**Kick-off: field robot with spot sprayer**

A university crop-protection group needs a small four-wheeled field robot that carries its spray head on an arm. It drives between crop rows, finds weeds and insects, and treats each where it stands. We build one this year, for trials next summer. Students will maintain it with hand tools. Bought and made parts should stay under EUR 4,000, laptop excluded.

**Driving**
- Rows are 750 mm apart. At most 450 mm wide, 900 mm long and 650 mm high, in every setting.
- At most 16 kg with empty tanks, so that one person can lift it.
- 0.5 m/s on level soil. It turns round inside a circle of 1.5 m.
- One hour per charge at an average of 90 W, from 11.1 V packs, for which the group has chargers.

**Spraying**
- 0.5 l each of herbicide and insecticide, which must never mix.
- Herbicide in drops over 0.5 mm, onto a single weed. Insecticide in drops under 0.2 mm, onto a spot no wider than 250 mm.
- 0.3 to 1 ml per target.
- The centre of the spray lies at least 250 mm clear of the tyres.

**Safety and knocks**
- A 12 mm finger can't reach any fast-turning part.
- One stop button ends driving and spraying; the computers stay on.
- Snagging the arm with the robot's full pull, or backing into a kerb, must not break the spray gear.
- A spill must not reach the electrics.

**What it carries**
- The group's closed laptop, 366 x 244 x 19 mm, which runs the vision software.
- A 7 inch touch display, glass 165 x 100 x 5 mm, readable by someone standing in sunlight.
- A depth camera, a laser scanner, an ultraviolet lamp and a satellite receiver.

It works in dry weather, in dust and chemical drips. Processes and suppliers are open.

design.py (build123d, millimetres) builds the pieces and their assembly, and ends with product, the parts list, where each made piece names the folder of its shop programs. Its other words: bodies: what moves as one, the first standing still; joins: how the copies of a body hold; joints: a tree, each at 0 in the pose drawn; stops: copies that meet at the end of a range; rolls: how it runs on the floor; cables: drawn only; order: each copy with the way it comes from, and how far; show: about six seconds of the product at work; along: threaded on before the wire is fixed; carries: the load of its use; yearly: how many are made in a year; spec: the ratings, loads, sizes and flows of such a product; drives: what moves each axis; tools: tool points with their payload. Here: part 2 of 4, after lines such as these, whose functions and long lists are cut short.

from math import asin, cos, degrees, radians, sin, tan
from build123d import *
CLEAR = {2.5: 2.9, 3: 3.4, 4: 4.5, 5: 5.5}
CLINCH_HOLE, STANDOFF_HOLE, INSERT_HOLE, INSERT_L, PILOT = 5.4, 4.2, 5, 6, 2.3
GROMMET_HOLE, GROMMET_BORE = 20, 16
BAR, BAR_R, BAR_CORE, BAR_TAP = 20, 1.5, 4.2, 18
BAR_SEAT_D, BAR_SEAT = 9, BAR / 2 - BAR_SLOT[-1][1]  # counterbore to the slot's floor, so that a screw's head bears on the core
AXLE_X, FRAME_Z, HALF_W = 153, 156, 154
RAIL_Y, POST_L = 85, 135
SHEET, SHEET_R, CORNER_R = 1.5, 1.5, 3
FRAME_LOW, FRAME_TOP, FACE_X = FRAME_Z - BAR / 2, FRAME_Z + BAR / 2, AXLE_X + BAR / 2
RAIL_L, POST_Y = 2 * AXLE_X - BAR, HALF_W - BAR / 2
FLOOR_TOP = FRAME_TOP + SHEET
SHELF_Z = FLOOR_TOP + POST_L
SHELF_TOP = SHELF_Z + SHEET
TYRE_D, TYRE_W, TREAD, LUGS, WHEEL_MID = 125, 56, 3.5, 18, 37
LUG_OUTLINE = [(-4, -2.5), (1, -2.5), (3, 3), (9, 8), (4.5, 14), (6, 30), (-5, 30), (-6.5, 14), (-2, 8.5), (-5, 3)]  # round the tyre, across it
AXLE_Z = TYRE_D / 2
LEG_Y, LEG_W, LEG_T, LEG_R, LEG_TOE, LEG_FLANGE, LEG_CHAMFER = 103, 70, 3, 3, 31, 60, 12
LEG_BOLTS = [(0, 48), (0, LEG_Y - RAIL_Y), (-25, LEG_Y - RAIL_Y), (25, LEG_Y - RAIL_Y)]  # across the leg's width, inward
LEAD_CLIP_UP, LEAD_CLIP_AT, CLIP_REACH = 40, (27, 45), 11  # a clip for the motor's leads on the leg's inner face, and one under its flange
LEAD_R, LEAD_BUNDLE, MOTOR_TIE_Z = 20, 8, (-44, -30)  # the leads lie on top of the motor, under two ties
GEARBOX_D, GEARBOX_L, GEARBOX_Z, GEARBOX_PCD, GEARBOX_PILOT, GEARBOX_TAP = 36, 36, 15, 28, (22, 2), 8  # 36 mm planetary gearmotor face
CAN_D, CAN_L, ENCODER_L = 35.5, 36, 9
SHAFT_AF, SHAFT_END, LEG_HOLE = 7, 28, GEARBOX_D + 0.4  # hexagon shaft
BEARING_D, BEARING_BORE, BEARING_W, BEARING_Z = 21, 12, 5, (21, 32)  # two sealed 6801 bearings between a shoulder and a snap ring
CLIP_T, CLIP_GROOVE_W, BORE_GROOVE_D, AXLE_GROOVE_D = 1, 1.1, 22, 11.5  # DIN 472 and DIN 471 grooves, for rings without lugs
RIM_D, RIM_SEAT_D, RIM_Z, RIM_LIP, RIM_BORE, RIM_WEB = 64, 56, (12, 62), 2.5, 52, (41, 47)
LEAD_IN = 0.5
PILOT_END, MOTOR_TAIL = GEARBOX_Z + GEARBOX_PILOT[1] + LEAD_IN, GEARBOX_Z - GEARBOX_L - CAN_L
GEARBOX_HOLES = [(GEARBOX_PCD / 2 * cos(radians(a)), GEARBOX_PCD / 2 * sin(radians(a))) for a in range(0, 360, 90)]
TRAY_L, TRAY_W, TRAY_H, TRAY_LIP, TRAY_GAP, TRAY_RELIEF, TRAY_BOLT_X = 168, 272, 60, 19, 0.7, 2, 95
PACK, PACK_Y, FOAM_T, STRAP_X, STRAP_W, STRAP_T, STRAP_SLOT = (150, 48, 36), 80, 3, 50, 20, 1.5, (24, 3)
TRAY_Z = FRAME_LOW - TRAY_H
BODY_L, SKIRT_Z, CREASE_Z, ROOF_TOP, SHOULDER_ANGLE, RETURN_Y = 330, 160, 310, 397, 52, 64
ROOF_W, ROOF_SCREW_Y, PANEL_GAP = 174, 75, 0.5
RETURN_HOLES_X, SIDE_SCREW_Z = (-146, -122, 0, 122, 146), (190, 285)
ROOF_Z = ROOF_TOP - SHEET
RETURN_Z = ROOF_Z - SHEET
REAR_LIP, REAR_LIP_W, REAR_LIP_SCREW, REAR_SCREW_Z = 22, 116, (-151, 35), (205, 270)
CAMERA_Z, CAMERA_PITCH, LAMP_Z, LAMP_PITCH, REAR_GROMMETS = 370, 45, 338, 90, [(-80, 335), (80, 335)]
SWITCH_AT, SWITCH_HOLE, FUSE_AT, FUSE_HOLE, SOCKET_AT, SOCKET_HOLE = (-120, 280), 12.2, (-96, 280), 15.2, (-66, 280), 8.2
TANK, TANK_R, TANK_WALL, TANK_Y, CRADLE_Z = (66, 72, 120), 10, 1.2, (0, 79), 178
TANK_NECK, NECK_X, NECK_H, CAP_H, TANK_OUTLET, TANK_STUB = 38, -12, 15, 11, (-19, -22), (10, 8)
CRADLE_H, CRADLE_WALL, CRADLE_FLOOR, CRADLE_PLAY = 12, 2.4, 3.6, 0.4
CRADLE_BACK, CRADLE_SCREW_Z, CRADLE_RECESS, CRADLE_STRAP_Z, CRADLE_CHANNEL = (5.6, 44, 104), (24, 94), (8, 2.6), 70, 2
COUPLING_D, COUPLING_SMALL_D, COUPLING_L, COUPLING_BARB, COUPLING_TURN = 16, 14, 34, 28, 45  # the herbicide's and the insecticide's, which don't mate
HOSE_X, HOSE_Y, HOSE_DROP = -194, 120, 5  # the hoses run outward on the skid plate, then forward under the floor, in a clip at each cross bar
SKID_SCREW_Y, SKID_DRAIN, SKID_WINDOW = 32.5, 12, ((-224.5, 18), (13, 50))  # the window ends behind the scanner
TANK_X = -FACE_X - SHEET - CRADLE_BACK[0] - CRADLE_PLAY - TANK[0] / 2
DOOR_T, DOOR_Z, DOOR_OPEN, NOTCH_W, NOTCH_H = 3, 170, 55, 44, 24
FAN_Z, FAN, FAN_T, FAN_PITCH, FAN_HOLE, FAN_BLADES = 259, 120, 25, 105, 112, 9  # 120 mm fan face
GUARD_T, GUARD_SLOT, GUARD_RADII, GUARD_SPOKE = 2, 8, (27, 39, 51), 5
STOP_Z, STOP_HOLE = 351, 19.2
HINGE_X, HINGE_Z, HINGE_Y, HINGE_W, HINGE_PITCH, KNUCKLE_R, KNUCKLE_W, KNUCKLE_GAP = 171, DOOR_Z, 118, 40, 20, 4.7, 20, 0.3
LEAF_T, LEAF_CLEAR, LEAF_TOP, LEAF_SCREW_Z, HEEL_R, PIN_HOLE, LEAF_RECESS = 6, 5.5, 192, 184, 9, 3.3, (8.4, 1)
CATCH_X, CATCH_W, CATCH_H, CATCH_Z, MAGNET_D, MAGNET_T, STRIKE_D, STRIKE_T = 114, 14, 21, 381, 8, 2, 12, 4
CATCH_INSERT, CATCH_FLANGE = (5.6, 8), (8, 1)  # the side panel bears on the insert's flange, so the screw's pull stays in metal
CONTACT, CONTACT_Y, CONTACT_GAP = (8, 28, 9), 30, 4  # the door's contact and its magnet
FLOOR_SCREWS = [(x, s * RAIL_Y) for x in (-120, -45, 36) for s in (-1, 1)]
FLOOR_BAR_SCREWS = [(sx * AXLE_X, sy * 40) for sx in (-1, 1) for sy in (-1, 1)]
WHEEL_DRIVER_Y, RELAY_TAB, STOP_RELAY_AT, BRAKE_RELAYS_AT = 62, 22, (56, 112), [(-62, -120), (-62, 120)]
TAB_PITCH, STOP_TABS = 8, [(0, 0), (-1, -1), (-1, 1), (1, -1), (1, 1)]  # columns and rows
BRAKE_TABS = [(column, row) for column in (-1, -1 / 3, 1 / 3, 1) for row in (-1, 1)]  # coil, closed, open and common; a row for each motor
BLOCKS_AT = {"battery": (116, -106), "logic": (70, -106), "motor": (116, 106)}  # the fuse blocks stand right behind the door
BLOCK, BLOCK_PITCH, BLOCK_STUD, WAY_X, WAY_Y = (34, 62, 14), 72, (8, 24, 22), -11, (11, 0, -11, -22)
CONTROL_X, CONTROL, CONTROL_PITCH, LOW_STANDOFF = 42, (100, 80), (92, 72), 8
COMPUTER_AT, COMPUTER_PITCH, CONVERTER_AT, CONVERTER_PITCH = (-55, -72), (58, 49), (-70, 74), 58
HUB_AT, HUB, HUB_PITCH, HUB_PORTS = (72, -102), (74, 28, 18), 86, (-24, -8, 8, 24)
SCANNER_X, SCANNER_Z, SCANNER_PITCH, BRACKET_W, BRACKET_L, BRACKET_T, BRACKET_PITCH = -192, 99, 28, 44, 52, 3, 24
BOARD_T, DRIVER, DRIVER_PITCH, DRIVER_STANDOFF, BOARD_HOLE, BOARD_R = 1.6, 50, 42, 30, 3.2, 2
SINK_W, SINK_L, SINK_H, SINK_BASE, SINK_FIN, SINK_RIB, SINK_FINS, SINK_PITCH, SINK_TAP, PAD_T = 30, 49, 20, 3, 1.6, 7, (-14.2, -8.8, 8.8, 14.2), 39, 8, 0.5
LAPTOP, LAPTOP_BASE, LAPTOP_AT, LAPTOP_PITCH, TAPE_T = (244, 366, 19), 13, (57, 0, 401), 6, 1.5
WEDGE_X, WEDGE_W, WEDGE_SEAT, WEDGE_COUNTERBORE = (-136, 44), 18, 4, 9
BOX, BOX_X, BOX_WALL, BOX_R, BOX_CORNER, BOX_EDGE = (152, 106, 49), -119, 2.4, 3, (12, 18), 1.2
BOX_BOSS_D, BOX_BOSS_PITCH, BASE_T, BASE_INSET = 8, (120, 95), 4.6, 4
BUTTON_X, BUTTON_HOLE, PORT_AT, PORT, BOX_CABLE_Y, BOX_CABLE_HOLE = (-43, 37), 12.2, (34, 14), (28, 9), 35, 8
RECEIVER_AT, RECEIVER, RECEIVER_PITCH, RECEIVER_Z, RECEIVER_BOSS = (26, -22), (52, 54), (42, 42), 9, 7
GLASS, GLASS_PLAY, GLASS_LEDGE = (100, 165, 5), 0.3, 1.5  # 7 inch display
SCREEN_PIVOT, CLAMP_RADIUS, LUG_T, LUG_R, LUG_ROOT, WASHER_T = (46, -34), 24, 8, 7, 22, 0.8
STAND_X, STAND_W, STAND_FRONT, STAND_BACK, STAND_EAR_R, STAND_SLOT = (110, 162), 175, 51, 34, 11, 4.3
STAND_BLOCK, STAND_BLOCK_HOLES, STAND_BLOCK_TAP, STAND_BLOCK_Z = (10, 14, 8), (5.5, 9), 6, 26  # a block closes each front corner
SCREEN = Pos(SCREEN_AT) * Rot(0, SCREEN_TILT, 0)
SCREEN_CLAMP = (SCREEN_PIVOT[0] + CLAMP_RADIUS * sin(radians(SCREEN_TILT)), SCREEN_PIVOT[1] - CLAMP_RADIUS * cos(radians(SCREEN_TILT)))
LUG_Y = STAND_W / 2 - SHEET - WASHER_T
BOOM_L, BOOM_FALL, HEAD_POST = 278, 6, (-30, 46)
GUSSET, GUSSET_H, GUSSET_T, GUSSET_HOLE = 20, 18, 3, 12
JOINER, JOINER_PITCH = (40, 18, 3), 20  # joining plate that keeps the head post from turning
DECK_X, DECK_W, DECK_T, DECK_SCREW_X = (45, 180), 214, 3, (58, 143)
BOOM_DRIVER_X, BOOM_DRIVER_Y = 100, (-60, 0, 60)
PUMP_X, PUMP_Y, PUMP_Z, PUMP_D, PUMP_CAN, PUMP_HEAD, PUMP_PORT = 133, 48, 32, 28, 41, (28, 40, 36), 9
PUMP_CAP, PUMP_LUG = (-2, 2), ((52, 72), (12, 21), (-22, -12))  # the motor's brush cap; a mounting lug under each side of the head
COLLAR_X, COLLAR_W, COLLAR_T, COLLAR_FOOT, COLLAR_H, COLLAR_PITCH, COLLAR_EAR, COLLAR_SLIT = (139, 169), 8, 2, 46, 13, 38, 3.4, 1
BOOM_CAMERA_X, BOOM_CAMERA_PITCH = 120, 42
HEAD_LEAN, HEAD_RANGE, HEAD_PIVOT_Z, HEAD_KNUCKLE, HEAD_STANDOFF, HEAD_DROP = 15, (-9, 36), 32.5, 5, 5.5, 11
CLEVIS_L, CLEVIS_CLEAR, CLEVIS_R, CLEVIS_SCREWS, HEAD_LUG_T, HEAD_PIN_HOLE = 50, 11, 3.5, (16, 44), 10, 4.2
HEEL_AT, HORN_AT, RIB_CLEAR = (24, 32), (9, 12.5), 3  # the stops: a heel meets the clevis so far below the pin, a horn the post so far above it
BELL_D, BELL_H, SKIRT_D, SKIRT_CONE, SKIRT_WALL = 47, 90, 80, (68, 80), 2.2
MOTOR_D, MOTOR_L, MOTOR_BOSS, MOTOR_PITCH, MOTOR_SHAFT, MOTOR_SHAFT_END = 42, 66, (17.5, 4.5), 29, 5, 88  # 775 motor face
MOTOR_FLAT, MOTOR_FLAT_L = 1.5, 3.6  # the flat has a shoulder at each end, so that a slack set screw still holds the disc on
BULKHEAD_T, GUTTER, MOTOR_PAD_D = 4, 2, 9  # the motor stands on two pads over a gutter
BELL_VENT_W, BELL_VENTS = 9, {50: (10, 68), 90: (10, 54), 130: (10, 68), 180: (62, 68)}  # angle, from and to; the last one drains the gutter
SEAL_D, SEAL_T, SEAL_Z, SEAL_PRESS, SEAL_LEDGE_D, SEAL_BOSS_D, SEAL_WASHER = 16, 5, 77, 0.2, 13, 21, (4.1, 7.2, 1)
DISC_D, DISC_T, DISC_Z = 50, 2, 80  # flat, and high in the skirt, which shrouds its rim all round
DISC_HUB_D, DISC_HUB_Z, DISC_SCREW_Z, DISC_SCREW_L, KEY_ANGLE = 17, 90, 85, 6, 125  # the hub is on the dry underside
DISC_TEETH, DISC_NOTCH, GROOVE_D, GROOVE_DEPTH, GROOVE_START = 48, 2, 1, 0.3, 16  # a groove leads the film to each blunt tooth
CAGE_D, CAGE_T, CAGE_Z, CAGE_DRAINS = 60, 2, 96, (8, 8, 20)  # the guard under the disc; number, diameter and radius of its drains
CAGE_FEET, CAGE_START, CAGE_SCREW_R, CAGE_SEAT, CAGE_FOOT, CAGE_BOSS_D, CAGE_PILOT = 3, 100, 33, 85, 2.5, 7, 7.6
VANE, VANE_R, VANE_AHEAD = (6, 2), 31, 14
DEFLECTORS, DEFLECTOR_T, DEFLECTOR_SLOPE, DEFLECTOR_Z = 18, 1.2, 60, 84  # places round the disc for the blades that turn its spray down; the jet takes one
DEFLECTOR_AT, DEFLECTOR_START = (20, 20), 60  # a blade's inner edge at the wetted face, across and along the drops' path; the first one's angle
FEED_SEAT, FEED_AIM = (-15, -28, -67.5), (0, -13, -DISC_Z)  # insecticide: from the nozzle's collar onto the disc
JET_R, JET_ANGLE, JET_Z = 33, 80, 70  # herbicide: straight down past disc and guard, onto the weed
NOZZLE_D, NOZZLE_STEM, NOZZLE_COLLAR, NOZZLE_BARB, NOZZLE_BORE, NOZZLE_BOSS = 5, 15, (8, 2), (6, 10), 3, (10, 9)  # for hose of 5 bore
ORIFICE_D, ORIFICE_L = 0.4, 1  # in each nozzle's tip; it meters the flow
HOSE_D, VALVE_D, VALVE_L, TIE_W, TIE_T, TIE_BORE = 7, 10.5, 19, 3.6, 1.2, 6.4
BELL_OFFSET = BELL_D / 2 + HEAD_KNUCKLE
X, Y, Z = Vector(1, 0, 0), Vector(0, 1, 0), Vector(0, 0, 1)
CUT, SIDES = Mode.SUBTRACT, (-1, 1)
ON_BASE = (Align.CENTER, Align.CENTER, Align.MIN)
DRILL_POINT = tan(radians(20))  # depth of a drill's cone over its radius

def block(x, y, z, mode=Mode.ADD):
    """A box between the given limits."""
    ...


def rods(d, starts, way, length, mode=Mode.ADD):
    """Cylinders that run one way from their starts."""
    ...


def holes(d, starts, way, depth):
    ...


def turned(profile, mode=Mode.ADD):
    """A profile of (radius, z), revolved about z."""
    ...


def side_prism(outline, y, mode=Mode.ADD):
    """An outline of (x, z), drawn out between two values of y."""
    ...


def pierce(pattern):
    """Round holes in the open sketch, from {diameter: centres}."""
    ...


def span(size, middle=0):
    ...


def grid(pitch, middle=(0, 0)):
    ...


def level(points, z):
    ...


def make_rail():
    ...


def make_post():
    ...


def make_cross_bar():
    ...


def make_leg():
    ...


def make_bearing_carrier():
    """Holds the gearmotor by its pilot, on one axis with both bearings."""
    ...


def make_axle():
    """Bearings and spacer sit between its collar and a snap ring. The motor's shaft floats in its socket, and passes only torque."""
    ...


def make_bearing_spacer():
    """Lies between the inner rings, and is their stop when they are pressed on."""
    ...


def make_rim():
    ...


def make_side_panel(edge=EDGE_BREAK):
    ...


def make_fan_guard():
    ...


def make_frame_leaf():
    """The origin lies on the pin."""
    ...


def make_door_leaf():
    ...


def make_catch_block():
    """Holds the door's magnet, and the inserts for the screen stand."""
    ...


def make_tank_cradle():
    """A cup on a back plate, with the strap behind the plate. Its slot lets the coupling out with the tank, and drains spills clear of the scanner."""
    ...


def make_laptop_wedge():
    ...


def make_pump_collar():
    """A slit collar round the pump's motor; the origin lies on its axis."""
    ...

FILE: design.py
def make_driver_board():
    with BuildPart() as board:
        with BuildSketch():
            RectangleRounded(DRIVER, DRIVER, BOARD_R)
            pierce({BOARD_HOLE: grid((DRIVER_PITCH, DRIVER_PITCH)) + SINK_SCREWS})
        extrude(amount=BOARD_T)
    return board.part


def make_control_board():
    with BuildPart() as board:
        with BuildSketch():
            RectangleRounded(*CONTROL, BOARD_R)
            pierce({BOARD_HOLE: grid(CONTROL_PITCH)})
        extrude(amount=BOARD_T)
    return board.part


def sink_outline():
    """The heat sink's section as (x, z), its fins downward."""
    fins = sorted([span(SINK_FIN, x) for x in SINK_FINS] + [span(SINK_RIB)])
    comb = [p for a, b in fins for p in ((a, -SINK_BASE), (a, -SINK_H), (b, -SINK_H), (b, -SINK_BASE))]
    return [(-SINK_W / 2, 0), *comb[1:-1], (SINK_W / 2, 0)]


def make_heat_sink():
    with BuildPart() as sink:
        side_prism(sink_outline(), span(SINK_L))
        holes(3, level(SINK_SCREWS, 0), -Z, SINK_TAP)
        holes(2.5, level(SINK_SCREWS, 0), -Z, SINK_H)
    return sink.part


def make_thermal_pad():
    with BuildPart() as pad:
        with BuildSketch():
            RectangleRounded(SINK_W, SINK_L, 1)
            pierce({CLEAR[3]: SINK_SCREWS})
        extrude(amount=PAD_T)
    return pad.part


# Head

def make_clevis():
    """The origin lies on the pivot."""
    back, gap = -HEAD_STANDOFF, HEAD_LUG_T + 2 * WASHER_T
    with BuildPart() as clevis:
        block((back, HEAD_KNUCKLE), span(BAR), (-CLEVIS_L, HEAD_KNUCKLE))
        fillet(clevis.edges().filter_by(Axis.Y).group_by(Axis.Z)[-1].sort_by(Axis.X)[-1], HEAD_KNUCKLE)
        block((0, HEAD_KNUCKLE), span(gap), (-CLEVIS_L, HEAD_KNUCKLE), CUT)
        with BuildSketch(Plane.YZ):
            RectangleRounded(gap, 2 * CLEVIS_CLEAR, CLEVIS_R)
        extrude(amount=back, mode=CUT)
        holes(HEAD_PIN_HOLE, [(0, -BAR / 2, 0)], Y, BAR)
        holes(CLEAR[4], [(0, 0, -z) for z in CLEVIS_SCREWS], -X, HEAD_STANDOFF)
    return clevis.part


def make_bell():
    """Holds motor and nozzles. Its skirt shrouds the disc, and a ring of blades in it turns the spray down through the mouth."""
    body, skirt, (shoulder, brim), floor = BELL_D / 2, SKIRT_D / 2, SKIRT_CONE, MOTOR_L + BULKHEAD_T
    seal, screws = (SEAL_D - SEAL_PRESS) / 2, [(s * MOTOR_PITCH / 2, 0, -MOTOR_L) for s in SIDES]

    def on_lug(x, z, tilt):
        """A point of the clevis as the bell sees it at that tilt."""
        a = radians(HEAD_LEAN + tilt)
        return x * cos(a) + z * sin(a) - BELL_OFFSET, z * cos(a) - x * sin(a) - HEAD_DROP
    (near, far), low = HEEL_AT, HEAD_RANGE[0]
    rib = [on_lug(x, -z, low) for x, z in ((0, 0), (RIB_CLEAR, CLEVIS_CLEAR - RIB_CLEAR), (RIB_CLEAR, near - RIB_CLEAR), (0, near), (0, far), (RIB_CLEAR, far + RIB_CLEAR), (RIB_CLEAR, CLEVIS_L))]
    horn = [on_lug(-HEAD_STANDOFF, z, HEAD_RANGE[1]) for z in HORN_AT]
    feet = [Vector(CAGE_SCREW_R, 0, -CAGE_SEAT).rotate(Axis.Z, angle) for angle in CAGE_ANGLES]
    within = [(0, -shoulder), (body - 1, -shoulder), (skirt - 1, -brim), (skirt - 1, -BELL_H), (0, -BELL_H)]
    face = [(DEFLECTOR_AT[1] + (z - DISC_Z) / tan(radians(DEFLECTOR_SLOPE)), -z) for z in (shoulder, DEFLECTOR_Z)]
    with BuildPart() as deflector:  # it stands across the drops, which leave the rim along its tangent, and slopes down ahead of them
        with BuildSketch(Plane.YZ.offset(DEFLECTOR_AT[0])):
            Polygon(*face, *[(y + DEFLECTOR_T / sin(radians(DEFLECTOR_SLOPE)), z) for y, z in face[::-1]], align=None)
        extrude(amount=skirt, dir=X)
        turned(within, Mode.INTERSECT)
    with BuildPart() as boss:  # for a foot of the guard; it runs up into the cone's wall
        rods(CAGE_BOSS_D, [(CAGE_SCREW_R, 0, -CAGE_SEAT)], Z, CAGE_SEAT - shoulder)
        block((CAGE_SCREW_R, skirt - SKIRT_WALL / 2), span(CAGE_BOSS_D), (-CAGE_SEAT, -shoulder))
        turned(within, Mode.INTERSECT)
    with BuildPart() as bell:
        turned([(0, 0), (body, 0), (body, -shoulder), (skirt, -brim), (skirt, -BELL_H), (0, -BELL_H)])
        fillet(bell.edges().filter_by(GeomType.CIRCLE).group_by(Axis.Z)[1], CORNER_R)
        turned([(0, -SEAL_Z), (SEAL_BOSS_D / 2, -SEAL_Z), (SEAL_BOSS_D / 2, -floor), (body - SKIRT_WALL / 2, -floor),
                (skirt - SKIRT_WALL, -brim - SKIRT_WALL / 2), (skirt - SKIRT_WALL, -BELL_H), (0, -BELL_H)], CUT)
        for seat in NOZZLE_SEATS:
            rods(NOZZLE_BOSS[0], [seat.origin], -seat.z_dir, NOZZLE_BOSS[1])
        with PolarLocations(0, CAGE_FEET, CAGE_START):
            add(boss.part)
        with PolarLocations(0, DEFLECTORS - 1, DEFLECTOR_START, 360 - 360 / DEFLECTORS):
            add(deflector.part)
        holes(PILOT, feet, Z, CAGE_PILOT)
        side_prism([*rib, (1 - body, rib[-1][1]), (1 - body, horn[0][1]), horn[0]], span(HEAD_LUG_T))
        side_prism([*horn, (SKIRT_WALL - body, 0), (HEAD_KNUCKLE - body, 0), (HEAD_KNUCKLE - body, -HEAD_KNUCKLE)], span(BAR))
        rods(2 * HEAD_KNUCKLE, [(-BELL_OFFSET, -HEAD_LUG_T / 2, -HEAD_DROP)], Y, HEAD_LUG_T)
        holes(HEAD_PIN_HOLE, [(-BELL_OFFSET, -HEAD_LUG_T / 2, -HEAD_DROP)], Y, HEAD_LUG_T)
        for seat in NOZZLE_SEATS:
            holes(NOZZLE_D + 0.2, [seat.origin], -seat.z_dir, NOZZLE_STEM)
        holes(MOTOR_D + 0.4, [(0, 0, 0)], -Z, MOTOR_L + GUTTER)
        for angle, (top, foot) in BELL_VENTS.items():
            with BuildSketch(Plane.YZ.rotated((0, 0, angle))):
                with Locations((0, -(top + foot) / 2)):
                    RectangleRounded(BELL_VENT_W, foot - top, BELL_VENT_W / 4)
            extrude(amount=body, mode=CUT)
        rods(MOTOR_PAD_D, screws, -Z, GUTTER)
        holes(MOTOR_BOSS[0] + 0.2, [(0, 0, -MOTOR_L)], -Z, MOTOR_BOSS[1] + 0.2)
        holes(SEAL_LEDGE_D, [(0, 0, -MOTOR_L)], -Z, SEAL_Z - MOTOR_L)
        turned([(0, SEAL_T - SEAL_Z), (seal, SEAL_T - SEAL_Z), (seal, LEAD_IN - SEAL_Z), (seal + LEAD_IN, -SEAL_Z), (0, -SEAL_Z)], CUT)
        holes(CLEAR[4], screws, -Z, BULKHEAD_T)
        holes(4, [KEY_WAY * body - Z * DISC_SCREW_Z], KEY_WAY, skirt)  # for the key to the disc's set screw
    return bell.part


def make_disc_guard():
    """Keeps fingers and clods off the disc. It hangs on three thin vanes that stand edge-on to the drops, which leave anticlockwise as seen from above."""
    drains, drain_d, drain_r = CAGE_DRAINS
    along_drops = degrees(asin(DISC_D / 2 / VANE_R))
    vane = Vector(VANE_R, 0).rotate(Axis.Z, VANE_AHEAD)
    with BuildPart() as foot:
        with BuildSketch(Plane.XY.offset(-CAGE_SEAT)):
            SlotCenterPoint((vane + X * CAGE_SCREW_R) / 2, (CAGE_SCREW_R, 0), CAGE_BOSS_D)
            pierce({CLEAR[3]: [(CAGE_SCREW_R, 0)]})
        extrude(amount=-CAGE_FOOT)
        with BuildSketch(Plane.XY.offset(-CAGE_SEAT)):
            with Locations(vane):
                SlotOverall(*VANE, rotation=VANE_AHEAD + along_drops)
        extrude(amount=CAGE_SEAT - CAGE_Z - CAGE_T)
        rods(VANE[0] + 1, [vane * (CAGE_D / 2 - 0.5) / VANE_R - Z * CAGE_Z], -Z, CAGE_T)
    with BuildPart() as guard:
        with BuildSketch(Plane.XY.offset(-CAGE_Z)):
            Circle(CAGE_D / 2)
            with PolarLocations(drain_r, drains):
                Circle(drain_d / 2, mode=CUT)
            Circle(drain_d / 2, mode=CUT)
        extrude(amount=-CAGE_T)
        with PolarLocations(0, CAGE_FEET, CAGE_START):
            add(foot.part)
    return guard.part


def disc_profile():
    """From the hub's end over the underside to the edge of the wetted face."""
    hub, rim = DISC_HUB_D / 2, DISC_D / 2
    return [(hub - LEAD_IN, -DISC_HUB_Z), (hub, LEAD_IN - DISC_HUB_Z), (hub, -DISC_Z - DISC_T), (rim, -DISC_Z - DISC_T), (rim, -DISC_Z)]


def make_disc():
    bore, start = MOTOR_SHAFT / 2, (GROOVE_START, 0, GROOVE_D / 2 - GROOVE_DEPTH - DISC_Z)
    with BuildPart() as groove:
        with Locations(Plane(start, z_dir=X)):
            Sphere(GROOVE_D / 2)
            Cylinder(GROOVE_D / 2, DISC_D / 2, align=ON_BASE)
    with BuildPart() as disc:
        turned([(bore, -DISC_HUB_Z), *disc_profile(), (bore + LEAD_IN, -DISC_Z), (bore, -DISC_Z - LEAD_IN)])
        with PolarLocations(0, DISC_TEETH):
            add(groove.part, mode=CUT)
        with PolarLocations(DISC_D / 2, DISC_TEETH, start_angle=180 / DISC_TEETH):
            Hole(DISC_NOTCH / 2, 2 * BELL_H)  # the notches leave a tooth at each groove's end
        holes(3, [(0, 0, -DISC_SCREW_Z)], -Y, DISC_HUB_D / 2)
    return disc.part


def nozzle_profile():
    """The outside from the barb's tip to the outlet."""
    stem, (collar, thick), (barb, length) = NOZZLE_D / 2, NOZZLE_COLLAR, NOZZLE_BARB
    tip = thick + length
    return [(stem - 0.3, tip), (barb / 2, tip - 4), (barb / 2, tip - 4.5), (stem, tip - 6.5), (stem, thick), (collar / 2, thick), (collar / 2, 0), (stem, 0), (stem, -NOZZLE_STEM)]


def make_nozzle():
    outside, bore, orifice, floor = nozzle_profile(), NOZZLE_BORE / 2, ORIFICE_D / 2, ORIFICE_L - NOZZLE_STEM
    with BuildPart() as nozzle:
        turned([(bore, outside[0][1]), *outside, (orifice, -NOZZLE_STEM), (orifice, floor), (bore, floor + (bore - orifice) * DRILL_POINT)])
    return nozzle.part


# Hole patterns that two pieces share
CRADLE_SCREWS = [(y, CRADLE_Z + z) for y in TANK_Y for z in CRADLE_SCREW_Z]
BLOCK_SCREWS = [(x, y + s * BLOCK_PITCH / 2) for x, y in BLOCKS_AT.values() for s in SIDES]
RELAY_SCREWS = [(x + RELAY_TAB, y) for x, y in (STOP_RELAY_AT, *BRAKE_RELAYS_AT)]
FLOOR_CLINCH = BLOCK_SCREWS + RELAY_SCREWS
FLOOR_POSTS = [p for s in SIDES for p in grid((DRIVER_PITCH, DRIVER_PITCH), (0, s * WHEEL_DRIVER_Y))]
CONTROL_POSTS, COMPUTER_POSTS = grid(CONTROL_PITCH, (CONTROL_X, 0)), grid(COMPUTER_PITCH, COMPUTER_AT)
CONVERTER_SCREWS = [(CONVERTER_AT[0], CONVERTER_AT[1] + s * CONVERTER_PITCH / 2) for s in SIDES]
HUB_SCREWS = [(HUB_AT[0] + s * HUB_PITCH / 2, HUB_AT[1]) for s in SIDES]
SHELF_CLINCH = CONVERTER_SCREWS + HUB_SCREWS
FAN_SCREWS, STRIKES = grid((FAN_PITCH, FAN_PITCH), (0, FAN_Z)), [(s * ROOF_SCREW_Y, CATCH_Z) for s in SIDES]
LEAF_SCREWS = [(s * HINGE_Y + k * HINGE_PITCH / 2, LEAF_SCREW_Z) for s in SIDES for k in SIDES]
SINK_SCREWS = [(0, s * SINK_PITCH / 2) for s in SIDES]
BOOM_POSTS = [p for y in BOOM_DRIVER_Y for p in grid((DRIVER_PITCH, DRIVER_PITCH), (BOOM_DRIVER_X, y))]
COLLAR_SCREWS = [(x, s * PUMP_Y + k * COLLAR_PITCH / 2) for s in SIDES for x in COLLAR_X for k in SIDES]
NOZZLE_SEATS = [Plane(FEED_SEAT, z_dir=Vector(FEED_SEAT) - Vector(FEED_AIM)), Plane(Vector(JET_R, 0, -JET_Z).rotate(Axis.Z, JET_ANGLE), z_dir=Z)]
CAGE_ANGLES = [CAGE_START + k * 360 / CAGE_FEET for k in range(CAGE_FEET)]
KEY_WAY = Vector(cos(radians(KEY_ANGLE)), sin(radians(KEY_ANGLE)), 0)


# Standard parts

def hex_socket(across, top, depth):
    with BuildSketch(Plane.XY.offset(top)) as socket:
        RegularPolygon(across / 2, 6, major_radius=False)
    extrude(socket.sketch, -depth, mode=CUT)


def shank(d, length):
    return [(0, -length), (0.38 * d, -length), (d / 2, 0.12 * d - length)]


def button_screw(d, length):
    head, high = 0.95 * d, 0.55 * d
    with BuildPart() as screw:
        turned([*shank(d, length), (d / 2, 0), (head, 0), (head, 0.15 * high), (0.9 * head, 0.4 * high), (0.4 * head, high), (0, high)])
        hex_socket(0.6 * d, high, 0.6 * high)
    return screw.part


def cap_screw(d, length):
    head = {2.5: 4.5, 3: 5.5, 4: 7, 5: 8.5}[d] / 2
    with BuildPart() as screw:
        turned([*shank(d, length), (d / 2, 0), (head, 0), (head, 0.9 * d), (0.9 * head, d), (0, d)])
        hex_socket(0.8 * d, d, 0.55 * d)
    return screw.part


def set_screw(d, length):
    with BuildPart() as screw:
        turned([*shank(d, length), (d / 2, 0), (0, 0)])
        hex_socket(d / 2, 0, 1.5)
    return screw.part


def tapping_screw(d=2.9, length=9.5):
    with BuildPart() as screw:
        turned([(0, -length), (0.3, -length), (d / 2, 0.8 * d - length), (d / 2, 0), (2.75, 0), (2.75, 1.4), (1.8, 2.4), (0, 2.4)])
        block(span(3), span(0.7), (1.1, 2.4), CUT)
        block(span(0.7), span(3), (1.1, 2.4), CUT)
    return screw.part


def locknut(d):
    across = {3: 5.5, 4: 7}[d]
    with BuildPart() as body:
        with BuildSketch():
            RegularPolygon(across / 2, 6, major_radius=False)
        extrude(amount=0.8 * d)
        turned([(0, 0.8 * d), (0.47 * across, 0.8 * d), (0.4 * across, d + 1), (0, d + 1)])
        holes(d, [(0, 0, 0)], Z, d + 1)
    return body.part


def ring(bore, outside, low, high):
    with BuildPart() as body:
        rods(outside, [(0, 0, low)], Z, high - low)
        holes(bore, [(0, 0, low)], Z, high - low)
    return body.part


def clinch_nut():
    with BuildPart() as body:
        turned([(2, -0.9), (CLINCH_HOLE / 2, -0.9), (CLINCH_HOLE / 2, 0), (3.95, 0), (3.95, 2), (2, 2)])
    return body.part


def make_catch_insert():
    with BuildPart() as insert:
        rods(CATCH_INSERT[0], [(0, 0, 0)], -Z, CATCH_INSERT[1])
        rods(CATCH_FLANGE[0], [(0, 0, 0)], -Z, CATCH_FLANGE[1])
        holes(4, [(0, 0, 0)], -Z, CATCH_INSERT[1])
    return insert.part


def make_corner_block():
    """Its two tapped faces lie in the planes x = 0 and y = 0."""
    with BuildPart() as corner:
        block((0, -STAND_BLOCK[0]), (0, -STAND_BLOCK[1]), span(STAND_BLOCK[2]))
        holes(3, [(0, -STAND_BLOCK_HOLES[1], 0)], -X, STAND_BLOCK_TAP)
        holes(3, [(-STAND_BLOCK_HOLES[0], 0, 0)], -Y, STAND_BLOCK_TAP)
    return corner.part

def t_nut(d):
    """Slides into a 6 mm slot along x, where its sprung ball keeps it in place; the origin lies in the bar's face."""
    half, ball = [(2.9, -0.8), (2.9, -1.8), (5, -1.8), (5, -3.3), (3.3, -5)], 1.4
    with BuildPart() as body:
        with BuildSketch(Plane.YZ.offset(-5)):
            Polygon(*half, *[(-y, z) for y, z in half[::-1]], align=None)
        extrude(amount=12, dir=X)
        with Locations((4.6, 0, ball - BAR_SEAT)):
            Sphere(ball)
        holes(d, [(0, 0, 0)], -Z, 5)
    return body.part


def make_gusset():
    """Cast corner bracket of the 20 series; its backs lie in the planes x = 0 and y = 0."""
    with BuildPart() as gusset:
        with BuildSketch():
            Polygon((0, 0), (GUSSET, 0), (GUSSET, GUSSET_T), (GUSSET_T, GUSSET), (0, GUSSET), align=None)
        extrude(amount=GUSSET_H / 2, both=True)
        block((GUSSET_T, GUSSET), (GUSSET_T, GUSSET), span(GUSSET_H - 5), CUT)
        holes(6.6, [(0, GUSSET_HOLE, 0)], X, GUSSET_T)
        holes(6.6, [(GUSSET_HOLE, 0, 0)], Y, GUSSET_T)
    return gusset.part


def make_grommet():
    bore, neck, lip = GROMMET_BORE / 2, GROMMET_HOLE / 2, GROMMET_HOLE / 2 + 1.2
    with BuildPart() as grommet:
        turned([(bore, -2), (neck, -2), (lip, 0), (neck, 0), (neck, SHEET), (lip + 1, SHEET), (lip, SHEET + 2), (bore, SHEET + 2)])
    return grommet.part


def circlip(bore, outside):
    with BuildPart() as clip:
        add(ring(bore, outside, 0, CLIP_T))
        block(span(bore / 4), (0, outside), (0, CLIP_T), CUT)
    return clip.part


def make_joiner():
    with BuildPart() as plate:
        rounded_block(JOINER, 2)
        holes(CLEAR[5], [(s * JOINER_PITCH / 2, 0, 0) for s in SIDES], Z, JOINER[2])
    return plate.part


def make_p_clip():
    """A loop along x, beside its screw."""
    with BuildPart() as clip:
        block(span(10), (-5, CLIP_REACH), (0, SHEET))
        rods(2 * HOSE_DROP, [(-5, CLIP_REACH, HOSE_DROP)], X, 10)
        holes(HOSE_D, [(-5, CLIP_REACH, HOSE_DROP)], X, 10)
        holes(CLEAR[4], [(0, 0, 0)], Z, SHEET)
    return clip.part


def make_motor_tie():
    """Round the motor and the leads that lie on it."""
    def loop(grow):
        with BuildSketch() as plan:
            Circle(CAN_D / 2 + grow)
            with Locations((0, LEAD_R - LEAD_BUNDLE / 2)):
                SlotCenterToCenter(LEAD_BUNDLE, LEAD_BUNDLE + 2 * grow, rotation=90)
        return plan.sketch
    with BuildPart() as tie:
        extrude(loop(TIE_T), TIE_W)
        extrude(loop(0), TIE_W, mode=CUT)
    return tie.part


def make_hose_tie():
    """Drawn tight, so that it squeezes the hose."""
    with BuildPart() as tie:
        add(ring(TIE_BORE, TIE_BORE + 2 * TIE_T, 0, TIE_W))
        block(((TIE_BORE + TIE_T) / 2, TIE_BORE), span(4), (0, TIE_W))
    return tie.part


# Bought units, by their outsides

def make_gearmotor():
    with BuildPart() as motor:
        rods(GEARBOX_D, [(0, 0, GEARBOX_Z)], -Z, GEARBOX_L)
        rods(CAN_D, [(0, 0, MOTOR_TAIL)], Z, CAN_L)
        rods(GEARBOX_PILOT[0] - 0.03, [(0, 0, GEARBOX_Z)], Z, GEARBOX_PILOT[1])
        holes(8.06, [(0, 0, 0)], Z, PILOT_END)
        holes(3, level(GEARBOX_HOLES, GEARBOX_Z), -Z, GEARBOX_TAP)
    return motor.part


def make_encoder_cap():
    with BuildPart() as cap:
        rods(CAN_D, [(0, 0, MOTOR_TAIL)], -Z, ENCODER_L)
        fillet(cap.edges().sort_by(Axis.Z)[0], 2)
    return cap.part


def make_gearmotor_shaft():
    with BuildPart() as shaft:
        with BuildSketch(Plane.XY.offset(PILOT_END)):
            RegularPolygon(SHAFT_AF / 2, 6, major_radius=False)
            Circle(4, mode=Mode.INTERSECT)
        extrude(amount=SHAFT_END - PILOT_END)
        rods(8, [(0, 0, PILOT_END)], -Z, PILOT_END - 0.1)
    return shaft.part


def make_tyre():
    crown, side, bead, lip = TYRE_D / 2, TYRE_W / 2, (RIM_Z[1] - RIM_Z[0]) / 2 - RIM_LIP, RIM_D / 2 + 0.3
    base = crown - TREAD

    def both_sides(half):
        return half + [(r, -z) for r, z in half[::-1]]
    with BuildSketch() as lug:
        Polygon(*LUG_OUTLINE, align=None)
    with BuildPart() as tyre:
        extrude([(Rot(0, 0, k * 180 / LUGS) * Rot(180 * k, 0, 0) * Location(Plane.YZ.offset(lip + 10)) * lug.face()) for k in range(2 * LUGS)], crown)
        turned(both_sides([(crown, 6), (crown - 2, 16), (crown - 7, side - 4.5), (crown - 14, side), (crown - 17, side - 5)]), Mode.INTERSECT)
        turned(both_sides([(base, 6), (base - 2, 15), (base - 6, side - 6.5), (base - 13, side - 1.5), (lip + 6, side - 1), (lip, bead + RIM_LIP), (lip, bead), (RIM_SEAT_D / 2, bead)]))
    return tyre.part


def rounded_block(size, radius, middle=(0, 0), base=0, mode=Mode.ADD):
    with BuildSketch(Plane.XY.offset(base)) as plan:
        with Locations(middle):
            RectangleRounded(size[0], size[1], radius)
    extrude(plan.sketch, size[2], mode=mode)


def make_battery():
    with BuildPart() as pack:
        rounded_block(PACK, 4)
    return pack.part


def make_strap():
    with BuildPart() as strap:
        block(span(STRAP_W), span(PACK[1] + 2 * STRAP_T + 1), (-STRAP_T, SHEET + FOAM_T + PACK[2] + STRAP_T))
        block(span(STRAP_W), span(PACK[1] + 1), (0, SHEET + FOAM_T + PACK[2]), CUT)
    return strap.part


def make_tank():
    (stub, length), inside = TANK_STUB, [size - 2 * TANK_WALL for size in TANK]
    with BuildPart() as tank:
        rounded_block(TANK, TANK_R)
        rods(TANK_NECK, [(NECK_X, 0, TANK[2])], Z, NECK_H)
        rods(stub, [(*TANK_OUTLET, 0)], -Z, length)
        rounded_block(inside, TANK_R - TANK_WALL, base=TANK_WALL, mode=CUT)
        holes(TANK_NECK - 4, [(NECK_X, 0, inside[2])], Z, 2 * NECK_H)
        holes(stub / 2, [(*TANK_OUTLET, TANK_WALL)], -Z, 2 * length)
    return tank.part


def make_tank_cap():
    with BuildPart() as cap:
        turned([(0.5, 0), (TANK_NECK / 2, 0), (TANK_NECK / 2, -CAP_H), (TANK_NECK / 2 + 2.5, -CAP_H), (TANK_NECK / 2 + 2.5, 2), (0.5, 2)])
    return cap.part


def make_tank_strap():
    loop = (TANK[0] + CRADLE_PLAY + CRADLE_BACK[0] - CRADLE_CHANNEL, TANK[1])
    middle = ((loop[0] - TANK[0]) / 2, 0)
    with BuildPart() as strap:
        rounded_block((loop[0] + 2 * STRAP_T, loop[1] + 2 * STRAP_T, STRAP_W), TANK_R + STRAP_T, middle, -STRAP_W / 2)
        rounded_block((*loop, STRAP_W), TANK_R, middle, -STRAP_W / 2, CUT)
    return strap.part


def make_tank_coupling(d):
    """Screwed onto the tank's outlet, with its barb along y. Both halves shut when they are parted."""
    with BuildPart() as coupling:
        rods(d, [(0, 0, 0)], -Z, COUPLING_L)
        rods(6, [(0, 0, -COUPLING_BARB)], Y, COUPLING_D / 2 + 12)
        holes(TANK_STUB[0], [(0, 0, 0)], -Z, TANK_STUB[1] + 1)
        holes(3.5, [(0, 0, 0)], -Z, COUPLING_BARB + 2)
        holes(3.5, [(0, 0, -COUPLING_BARB)], Y, COUPLING_L)
    return coupling.part


def make_fan_frame():
    with BuildPart() as frame:
        rounded_block((FAN, FAN, FAN_T), 6)
        holes(FAN - 4, [(0, 0, 0)], Z, FAN_T)
        rods(40, [(0, 0, 0)], Z, 3)
        rods(12, [(0, 0, 0)], Z, 16)
        with PolarLocations(FAN / 4, 4):
            Box(FAN / 2 - 2, 5, 2.5, align=ON_BASE)
        holes(3.05, [(0, 0, 16)], -Z, 13)
        holes(CLEAR[4], level(grid((FAN_PITCH, FAN_PITCH)), 0), Z, FAN_T)
    return frame.part


def make_fan_rotor():
    with BuildPart() as blade:
        with Locations(Location((37, 0, 13.5), (38, 0, 0))):
            Box(38, 25, 1.2)
        rods(FAN - 8, [(0, 0, 0)], Z, FAN_T, Mode.INTERSECT)
    with BuildPart() as rotor:
        turned([(0, 3.1), (1.5, 3.1), (1.5, 16.1), (8, 16.1), (8, 4), (22, 4), (22, FAN_T - 2), (0, FAN_T - 2)])
        with PolarLocations(0, FAN_BLADES):
            add(blade.part)
    return rotor.part


def panel_unit(flange, neck, length, front):
    """The threaded body of a switch or socket; the panel's face is z = 0."""
    with BuildPart() as body:
        turned([(0, -length), (neck / 2, -length), (neck / 2, 0), (flange / 2, 0), (flange / 2, front - 1), (flange / 2 - 1, front), (0, front)])
    return body.part


def panel_nut(d):
    with BuildPart() as body:
        with BuildSketch():
            RegularPolygon(d / 2 + 1.5, 6, major_radius=False)
            Circle(d / 2, mode=CUT)
        extrude(amount=2.5)
    return body.part


def make_mushroom():
    with BuildPart() as head:
        turned([(0, 7), (6.5, 7), (6.5, 13), (14, 15), (14, 20), (11.5, 23), (8, 23.5), (7, 22.5), (0, 23)])
    return head.part


def make_button_cap():
    with BuildPart() as cap:
        turned([(0, 3), (5.5, 3), (5.5, 6), (4, 7.5), (0, 8)])
    return cap.part


def make_toggle():
    with BuildPart() as switch:
        add(panel_unit(17, 12, 26, 2.5))
        rods(4, [(0, 0, 2)], (0, 0.3, 1), 17)
    return switch.part


def relay(tabs):
    with BuildPart() as body:
        rounded_block((28, 28, 26), 2)
        block((14, 29), span(14), (0, 2))
        holes(CLEAR[4], [(RELAY_TAB, 0, 0)], Z, 2)
        with Locations(*[(TAB_PITCH * column, TAB_PITCH * row) for column, row in tabs]):
            Box(0.8, 6.3, 36, align=ON_BASE)
    return body.part


def make_fuse_block():
    """One stud feeds the four fuses, the other the negative bar."""
    with BuildPart() as fuses:
        block(span(14), span(BLOCK_PITCH + 12), (0, 4))
        rounded_block(BLOCK, 2)
        with Locations(*[(5, y) for y in WAY_Y]):
            Box(19, 5, BLOCK_STUD[2], align=ON_BASE)
        rods(5, [(s * BLOCK_STUD[0], BLOCK_STUD[1], 0) for s in SIDES], Z, BLOCK_STUD[2])
        holes(CLEAR[4], [(0, s * BLOCK_PITCH / 2, 0) for s in SIDES], Z, 4)
    return fuses.part


def make_hub():
    with BuildPart() as hub:
        rounded_block(HUB, 2)
        block(span(HUB_PITCH + 12), span(14), (0, 2))
        for x in HUB_PORTS:
            block(span(6, x), span(13), (HUB[2] - 1, HUB[2]), CUT)
        holes(CLEAR[4], [(s * HUB_PITCH / 2, 0, 0) for s in SIDES], Z, 2)
    return hub.part


def make_converter():
    with BuildPart() as converter:
        rounded_block((32, 46, 18), 2)
        block(span(14), span(CONVERTER_PITCH + 12), (0, 2))
        holes(CLEAR[4], [(0, s * CONVERTER_PITCH / 2, 0) for s in SIDES], Z, 2)
    return converter.part


def make_computer():
    with BuildPart() as computer:
        rounded_block((85, 56, BOARD_T), 3, (-10, 0))
        for y in (-18, 0, 18):
            block((-54, -35), span(15, y), (BOARD_T, 17))
        block(span(15, 4), span(15), (BOARD_T, 10))
        block(span(50), (22, 27), (BOARD_T, 10))
        block((-8, 22), (-28, -21), (BOARD_T, 5))
        holes(2.7, level(grid(COMPUTER_PITCH), 0), Z, BOARD_T)
    return computer.part


def make_receiver():
    with BuildPart() as receiver:
        rounded_block((*RECEIVER, BOARD_T), 2)
        rounded_block((25, 25, 7), 3, base=BOARD_T)
        block(span(14, PORT_AT[0] - RECEIVER_AT[0] - 2), (-RECEIVER[1] / 2, -RECEIVER[1] / 2 + 12), (BOARD_T, 8))
        holes(BOARD_HOLE, level(grid(RECEIVER_PITCH), 0), Z, BOARD_T)
    return receiver.part


def make_depth_camera():
    with BuildPart() as camera:
        rounded_block((90, 25, 25), 12)
        holes(9, [(x, 0, 25) for x in (-32, -17, 12, 32)], -Z, 1)
        holes(3, [(s * CAMERA_PITCH / 2, 0, 0) for s in SIDES], Z, 6)
    return camera.part


def make_lamp():
    with BuildPart() as lamp:
        rounded_block((120, 24, 20), 4)
        holes(14, [(x, 0, 20) for x in range(-45, 46, 18)], -Z, 2)
        holes(4, [(s * LAMP_PITCH / 2, 0, 0) for s in SIDES], Z, 8)
    return lamp.part


def make_scanner():
    with BuildPart() as scanner:
        rounded_block((39, 39, 20), 5)
        turned([(0, 20), (17.5, 20), (17, 33), (15, 35), (0, 35)])
        holes(3, level(grid((SCANNER_PITCH, SCANNER_PITCH)), 0), Z, 7)
    return scanner.part


def make_boom_camera():
    with BuildPart() as camera:
        rounded_block((BOOM_CAMERA_PITCH + 12, BAR, 3), 3)
        rounded_block((30, 30, 16), 3)
        rods(14, [(0, 0, 16)], Z, 8)
        holes(CLEAR[4], [(s * BOOM_CAMERA_PITCH / 2, 0, 0) for s in SIDES], Z, 3)
    return camera.part


def make_laptop_base():
    deep, wide = LAPTOP[:2]
    with BuildPart() as base:
        rounded_block((deep, wide, LAPTOP_BASE), 5, (-deep / 2, 0))
        chamfer(base.edges().group_by(Axis.Z)[0], 3)
        for x, width in ((-22, 8), (-42, 15), (-66, 15), (-90, 13), (-112, 13), (-132, 8), (-160, 24)):
            block(span(width, x), (-wide / 2, 6 - wide / 2), (5.5, 11), CUT)
    return base.part


def make_laptop_lid():
    deep, wide, high = LAPTOP
    with BuildPart() as lid:
        rounded_block((deep, wide, high - LAPTOP_BASE), 5, (-deep / 2, 0), LAPTOP_BASE)
        chamfer(lid.edges().group_by(Axis.Z)[-1], 1.5)
        for s in SIDES:
            block((-9, -6), (s * 108, s * 152), (high - 3, high), CUT)
    return lid.part


def tape(length, width, thickness=TAPE_T):
    with BuildPart() as pad:
        Box(length, width, thickness, align=ON_BASE)
    return pad.part


def make_display():
    with BuildPart() as display:
        block(span(GLASS[0]), span(GLASS[1]), (-GLASS[2], 0))
        block(span(GLASS[0] - 6), span(GLASS[1] - 6), (-GLASS[2] - BOARD_T, -GLASS[2]))
        block((-12, 16), (3 - GLASS[1] / 2, 15 - GLASS[1] / 2), (-14, -GLASS[2]))
    return display.part


def make_video_plug():
    with BuildPart() as plug:
        block((-15, 5), (3 - GLASS[1] / 2, -106), (-16.5, -7.5))
        rods(7, [(-5, -106, -12)], -Y, 10)
    return plug.part


def make_pump_motor():
    with BuildPart() as motor:
        rods(PUMP_D, [(PUMP_CAP[1], 0, 0)], X, PUMP_CAN - PUMP_CAP[1])
    return motor.part


def make_pump_cap():
    with BuildPart() as cap:
        rods(PUMP_D, [(PUMP_CAP[0], 0, 0)], X, PUMP_CAP[1] - PUMP_CAP[0])
        chamfer(cap.edges().sort_by(Axis.X)[0], 1)
        rods(10, [(PUMP_CAP[0], 0, 0)], -X, 2.5)
    return cap.part


def make_pump_head():
    deep, wide, high = PUMP_HEAD
    with BuildPart() as head:
        for start, length, less in ((0, 11, 3), (11, 7, 0), (18, deep - 18, 5)):
            with BuildSketch(Plane.YZ.offset(PUMP_CAN + start)):
                RectangleRounded(wide - less, high - less, 8)
            extrude(amount=length)
        rods(7, [(PUMP_CAN + 3, y, z) for y, z in grid((wide - 7, high - 8))], X, deep - 7)
        for s in SIDES:
            block(PUMP_LUG[0], [s * y for y in PUMP_LUG[1]], PUMP_LUG[2])
        rods(9, [(PUMP_CAN + deep, s * PUMP_PORT, 0) for s in SIDES], X, 5)
        rods(6, [(PUMP_CAN + deep, s * PUMP_PORT, 0) for s in SIDES], X, 16)
        holes(3.5, [(PUMP_CAN + deep, s * PUMP_PORT, 0) for s in SIDES], X, 16)
    return head.part


def make_disc_motor():
    can = MOTOR_D / 2
    with BuildPart() as motor:
        turned([(0, -MOTOR_L - MOTOR_BOSS[1]), (MOTOR_BOSS[0] / 2, -MOTOR_L - MOTOR_BOSS[1]), (MOTOR_BOSS[0] / 2, -MOTOR_L), (can, -MOTOR_L), (can, 0),
                (can - 2, 0), (can - 2, -1), (8, -1), (7.5, 3), (5, 3), (5, 2), (0, 2)])
        with BuildSketch():
            for start in range(20, 360, 90):
                with BuildLine(mode=Mode.PRIVATE) as vent:
                    CenterArc((0, 0), 13.5, start, 50)
                SlotArc(vent.wire(), 3)
        extrude(amount=-5, mode=CUT)
        for s in SIDES:
            block(span(4), span(0.6, s * 16), (-1, 4))
            block(span(10), (s * (can - 2), s * can), (-24, -14), CUT)
        holes(4, level(grid((18, 22)), -MOTOR_L), Z, 3)
        holes(MOTOR_SHAFT + 0.06, [(0, 0, 3)], -Z, MOTOR_SHAFT_END)
        holes(4, [(s * MOTOR_PITCH / 2, 0, -MOTOR_L) for s in SIDES], Z, 6)
    return motor.part


def make_shaft_cap():
    """Sits on the boss at the disc motor's tail, clear of the shaft's end."""
    with BuildPart() as cap:
        turned([(0, 4), (7.5, 4), (7.5, 3), (8, -1), (9.5, -1), (9.5, 5.5), (0, 5.5)])
    return cap.part


def make_disc_shaft():
    with BuildPart() as shaft:
        rods(MOTOR_SHAFT - 0.02, [(0, 0, 3)], -Z, MOTOR_SHAFT_END + 3)
        block(span(MOTOR_SHAFT), (-MOTOR_SHAFT, -MOTOR_FLAT), span(MOTOR_FLAT_L, -DISC_SCREW_Z), CUT)
    return shaft.part


def sleeve(bore, outside, length):
    """A fitting that sits in a lead or hose."""
    with BuildPart() as body:
        turned([(bore / 2, 0), (outside / 2 - 0.8, 0), (outside / 2, 4), (outside / 2, length - 4), (outside / 2 - 0.8, length), (bore / 2, length)])
    return body.part


# Where things sit

def seat(point, way, along=None):
    """A place whose z points the given way."""
    return Location(Plane(point, x_dir=along, z_dir=way) if along else Plane(point, z_dir=way))


def lifted(places, height):
    return [place * Pos(0, 0, height) for place in places]


def spots(places, points, z=0, way=Z):
    return [place * seat((x, y, z), way) for place in places for x, y in points]


WORLD = Location()
CORNERS = [(sx, sy) for sy in SIDES for sx in SIDES]
WHEEL_NAMES = ["rear right", "front right", "rear left", "front left"]
WHEELS = [seat((sx * AXLE_X, sy * LEG_Y, AXLE_Z), sy * Y, -sy * X) for sx, sy in CORNERS]
FACE_CLIPS = [place * seat((-CLIP_REACH, LEAD_CLIP_UP, -LEG_T), -Z, Y) for place in WHEELS]
FLANGE_CLIPS = [seat((sx * (AXLE_X - LEAD_CLIP_AT[0]), sy * (LEG_Y - LEAD_CLIP_AT[1]), FRAME_LOW - LEG_T), -Z, -sx * Y) for sx, sy in CORNERS]
REAR, DOOR = seat((-FACE_X - SHEET, 0, 0), -X, -Y), seat((FACE_X, 0, 0), X, Y)
FAN_PLACE = DOOR * Pos(0, FAN_Z, -GUARD_T - FAN_T)
HINGES = [Pos(HINGE_X, s * HINGE_Y, HINGE_Z) for s in SIDES]
TRAY = Pos(0, 0, TRAY_Z)
CRADLES = [Pos(TANK_X, y, CRADLE_Z) for y in TANK_Y]
TANKS = lifted(CRADLES, CRADLE_FLOOR)
COUPLINGS = [tank * Pos(*TANK_OUTLET, 0) * Rot(0, 0, s * COUPLING_TURN - 90) for tank, s in zip(TANKS, SIDES)]
BLOCKS = {name: Pos(x, y, FLOOR_TOP) * Rot(0, 0, 180 * (y > 0)) for name, (x, y) in BLOCKS_AT.items()}
STOP_RELAY, *BRAKE_RELAYS = [Pos(x, y, FLOOR_TOP) for x, y in (STOP_RELAY_AT, *BRAKE_RELAYS_AT)]
DOOR_MAGNET = Pos(FACE_X - CONTACT[0] / 2, CONTACT_Y, RETURN_Z - 2 - CONTACT[2])
DOOR_CONTACT = Pos(FACE_X - 1.5 * CONTACT[0] - CONTACT_GAP, CONTACT_Y, ROOF_Z - CONTACT[2])
USB_HUB = Pos(*HUB_AT, SHELF_TOP)
STAND_BLOCKS = [seat((STAND_X[1] - SHEET, s * (STAND_W / 2 - SHEET), ROOF_TOP + STAND_BLOCK_Z), s * Z, X) for s in SIDES]
DESK = Pos(LAPTOP_AT) * Rot(0, LAPTOP_PITCH, 0)
BOX_PLACE = DESK * Pos(BOX_X, 0, LAPTOP[2] + TAPE_T + BASE_T)
BUTTONS = [BOX_PLACE * Pos(x, 0, BOX[2]) for x in BUTTON_X]
BOOM = Pos(FACE_X, 0, FRAME_Z) * Rot(0, BOOM_FALL, 0)
BOOM_ROOT = BOOM * seat((-BAR / cos(radians(BOOM_FALL)), 0, 0), -X, Z)
PUMPS = [BOOM * Pos(PUMP_X, s * PUMP_Y, PUMP_Z) for s in SIDES]
CLEVIS = BOOM * Pos(BOOM_L + BAR + HEAD_STANDOFF, 0, HEAD_PIVOT_Z)
HEAD = CLEVIS * Rot(0, -HEAD_LEAN, 0) * Pos(BELL_OFFSET, 0, HEAD_DROP)
SPINNER = HEAD * Rot(0, 0, KEY_ANGLE + 90)
MOTOR_SCREWS = [HEAD * seat((s * MOTOR_PITCH / 2, 0, -MOTOR_L - BULKHEAD_T), -Z) for s in SIDES]
NOZZLES = [HEAD * Location(plane) for plane in NOZZLE_SEATS]
WHEEL_DRIVERS = [Pos(0, s * WHEEL_DRIVER_Y, FRAME_TOP + DRIVER_STANDOFF) * Rot(0, 0, -90 * s) for s in SIDES]
BOOM_DRIVERS = [BOOM * Pos(BOOM_DRIVER_X, y, BAR / 2 + DRIVER_STANDOFF) for y in BOOM_DRIVER_Y]
DRIVERS = WHEEL_DRIVERS + BOOM_DRIVERS
CONTROLLER, COMPUTER = Pos(CONTROL_X, 0, SHELF_Z + LOW_STANDOFF), Pos(*COMPUTER_AT, SHELF_Z + LOW_STANDOFF)
SWITCH, FUSE, SOCKET = [REAR * Pos(-y, z, 0) for y, z in (SWITCH_AT, FUSE_AT, SOCKET_AT)]
STOP = DOOR * Pos(0, STOP_Z, DOOR_T)

# T-nuts, each on the face of its bar
LEG_BAR_NUTS = [seat((sx * AXLE_X, sy * (LEG_Y - inward), FRAME_LOW), -Z, Y) for sx, sy in CORNERS for _, inward in LEG_BOLTS[:2]]
LEG_RAIL_NUTS = [seat((sx * (AXLE_X - LEG_BOLTS[3][0]), sy * RAIL_Y, FRAME_LOW), -Z, X) for sx, sy in CORNERS]
TRAY_NUTS = [seat((sx * TRAY_BOLT_X, sy * RAIL_Y, FRAME_LOW), -Z, X) for sx, sy in CORNERS]
FLOOR_RAIL_NUTS = [seat((x, y, FRAME_TOP), Z, X) for x, y in FLOOR_SCREWS]
CLIP_NUTS = [seat((sx * AXLE_X, sy * (HOSE_Y - CLIP_REACH), FRAME_LOW), -Z, sy * Y) for sx, sy in CORNERS]
FLOOR_BAR_NUTS = [seat((x, y, FRAME_TOP), Z, Y) for x, y in FLOOR_BAR_SCREWS]
HINGE_NUTS = [seat((FACE_X, y, FRAME_Z), X, Y) for y, _ in LEAF_SCREWS]
BRACKET_NUTS = [seat((-FACE_X, s * BRACKET_PITCH / 2, FRAME_Z), -X, Y) for s in SIDES]
SKID_NUTS = [seat((-AXLE_X, s * SKID_SCREW_Y, FRAME_LOW), -Z, -s * Y) for s in SIDES]
GUSSET_BAR_NUTS = [seat((FACE_X, s * (BAR / 2 + GUSSET_HOLE), FRAME_Z), X, Y) for s in SIDES]
GUSSET_BOOM_NUTS = [BOOM * seat((GUSSET_HOLE, s * BAR / 2, 0), s * Y, X) for s in SIDES]
DECK_NUTS = [BOOM * Pos(x, 0, BAR / 2) for x in DECK_SCREW_X]
CAMERA_NUTS = [BOOM * seat((BOOM_CAMERA_X + s * BOOM_CAMERA_PITCH / 2, 0, -BAR / 2), -Z, X) for s in SIDES]
CLEVIS_NUTS = [CLEVIS * seat((-HEAD_STANDOFF, 0, -z), X, way) for z, way in zip(CLEVIS_SCREWS, (Z, -Z))]
JOINER_PLACE = BOOM * seat((BOOM_L, BAR / 2, 0), Y, X)
JOINER_NUTS = [JOINER_PLACE * Pos(s * JOINER_PITCH / 2, 0, 0) * Rot(0, 0, turn) for s, turn in zip(SIDES, (180, 90))]
SIDE_NUTS = [seat((sx * AXLE_X, sy * HALF_W, z), sy * Y, Z) for sx, sy in CORNERS for z in SIDE_SCREW_Z]
REAR_NUTS = [seat((-FACE_X, s * POST_Y, z), -X, Z) for s in SIDES for z in REAR_SCREW_Z]
GUSSET_Z = FRAME_Z - GUSSET_HOLE * tan(radians(BOOM_FALL)) / 2
ROOF_SCREWS = [(RETURN_HOLES_X[0], s * ROOF_SCREW_Y) for s in SIDES] + [(REAR_LIP_SCREW[0], s * REAR_LIP_SCREW[1]) for s in SIDES]
WEDGE_SCREWS, STAND_SCREWS = [[(x, s * ROOF_SCREW_Y) for s in SIDES for x in xs] for xs in (RETURN_HOLES_X[1:3], RETURN_HOLES_X[3:])]
SCREEN_INSERTS = [SCREEN * seat((x, s * LUG_Y, z), s * Y) for x, z in (SCREEN_PIVOT, SCREEN_CLAMP) for s in SIDES]

VALVE_LINES = [(Vector(323, -14, 210), Vector(344, -2, 208)), (Vector(328, 35, 204), Vector(351, 43, 203))]
PLUG_START, PLUG_WAY, PLUG_L = Vector(170, -16, 177), Vector(58, 22, 12).normalized(), 30
PACK_PLUGS = [seat((0, s * 26, 112), X) for s in SIDES]
BARB_X = PUMP_CAN + PUMP_HEAD[0] + 5
VALVES = [seat((start + end) / 2, end - start) * Pos(0, 0, -VALVE_L / 2) for start, end in VALVE_LINES]
VALVE_TIES = [seat(point, end - start) * Pos(0, 0, -TIE_W / 2) for start, end in VALVE_LINES for point in (start, end)]
PUMP_TIES = [pump * seat((BARB_X + 4, s * PUMP_PORT, 0), X, Z) for pump in PUMPS for s in SIDES]
NOZZLE_TIES = lifted(NOZZLES, NOZZLE_COLLAR[1] + 0.4)  # behind the barb's ridge
TANK_TIES = [place * seat((0, COUPLING_D / 2 + 3, -COUPLING_BARB), Y, Z) for place in COUPLINGS]


if __name__ == "__main__":
    rail, post, cross_bar, leg, carrier, axle, rim = make_rail(), make_post(), make_cross_bar(), make_leg(), make_bearing_carrier(), make_axle(), make_rim()
    side_panel, frame_leaf, door_leaf, catch, cradle, wedge = make_side_panel(), make_frame_leaf(), make_door_leaf(), make_catch_block(), make_tank_cradle(), make_laptop_wedge()
    collar, driver, sink, pad, nozzle = make_pump_collar(), make_driver_board(), make_heat_sink(), make_thermal_pad(), make_nozzle()
    gearmotor, encoder, gear_shaft, tyre, battery, strap = make_gearmotor(), make_encoder_cap(), make_gearmotor_shaft(), make_tyre(), make_battery(), make_strap()
    tank, tank_cap, pump_motor, pump_head, gusset, grommet, button_cap = make_tank(), make_tank_cap(), make_pump_motor(), make_pump_head(), make_gusset(), make_grommet(), make_button_cap()

    tank_strap, p_clip, tie, fuse_block, brake_relay = make_tank_strap(), make_p_clip(), make_hose_tie(), make_fuse_block(), relay(BRAKE_TABS)
    spacer, motor_tie, catch_insert, corner_block, pump_cap = make_bearing_spacer(), make_motor_tie(), make_catch_insert(), make_corner_block(), make_pump_cap()
    m3x6, m3x8, m3x16, m3x30, m4x6, m4x8, m4x10, m4x12, m4x16, m4x40, m5x8, m5x12, m5x40 = [button_screw(*size) for size in (
        (3, 6), (3, 8), (3, 16), (3, 30), (4, 6), (4, 8), (4, 10), (4, 12), (4, 16), (4, 40), (5, 8), (5, 12), (5, 40))]
    t_nut4, t_nut5, locknut3, locknut4, clinch, tapper = t_nut(4), t_nut(5), locknut(3), locknut(4), clinch_nut(), tapping_screw()
    washer, insert, frame_screw, hinge_pin, small_screw = ring(4.3, 9, 0, WASHER_T), ring(4, INSERT_HOLE, -INSERT_L, 0), cap_screw(5, 30), cap_screw(3, 45), cap_screw(2.5, 6)
    tall_standoff, standoff, small_standoff = ring(3, STANDOFF_HOLE, 0, DRIVER_STANDOFF), ring(3, STANDOFF_HOLE, 0, LOW_STANDOFF), ring(2.5, STANDOFF_HOLE, 0, LOW_STANDOFF)
    inner_ring, outer_ring, strike, button, nut12 = ring(BEARING_BORE, 14.9, 0, BEARING_W), ring(15.4, BEARING_D, 0, BEARING_W), ring(3, STRIKE_D, 0, STRIKE_T), panel_unit(15, 12, 20, 3), panel_nut(12)
    magnet, valve, wedge_tape, foam, guard = Cylinder(MAGNET_D / 2, MAGNET_T, align=ON_BASE), sleeve(HOSE_D, VALVE_D, VALVE_L), tape(90, WEDGE_W), tape(*PACK[:2], FOAM_T), make_fan_guard()
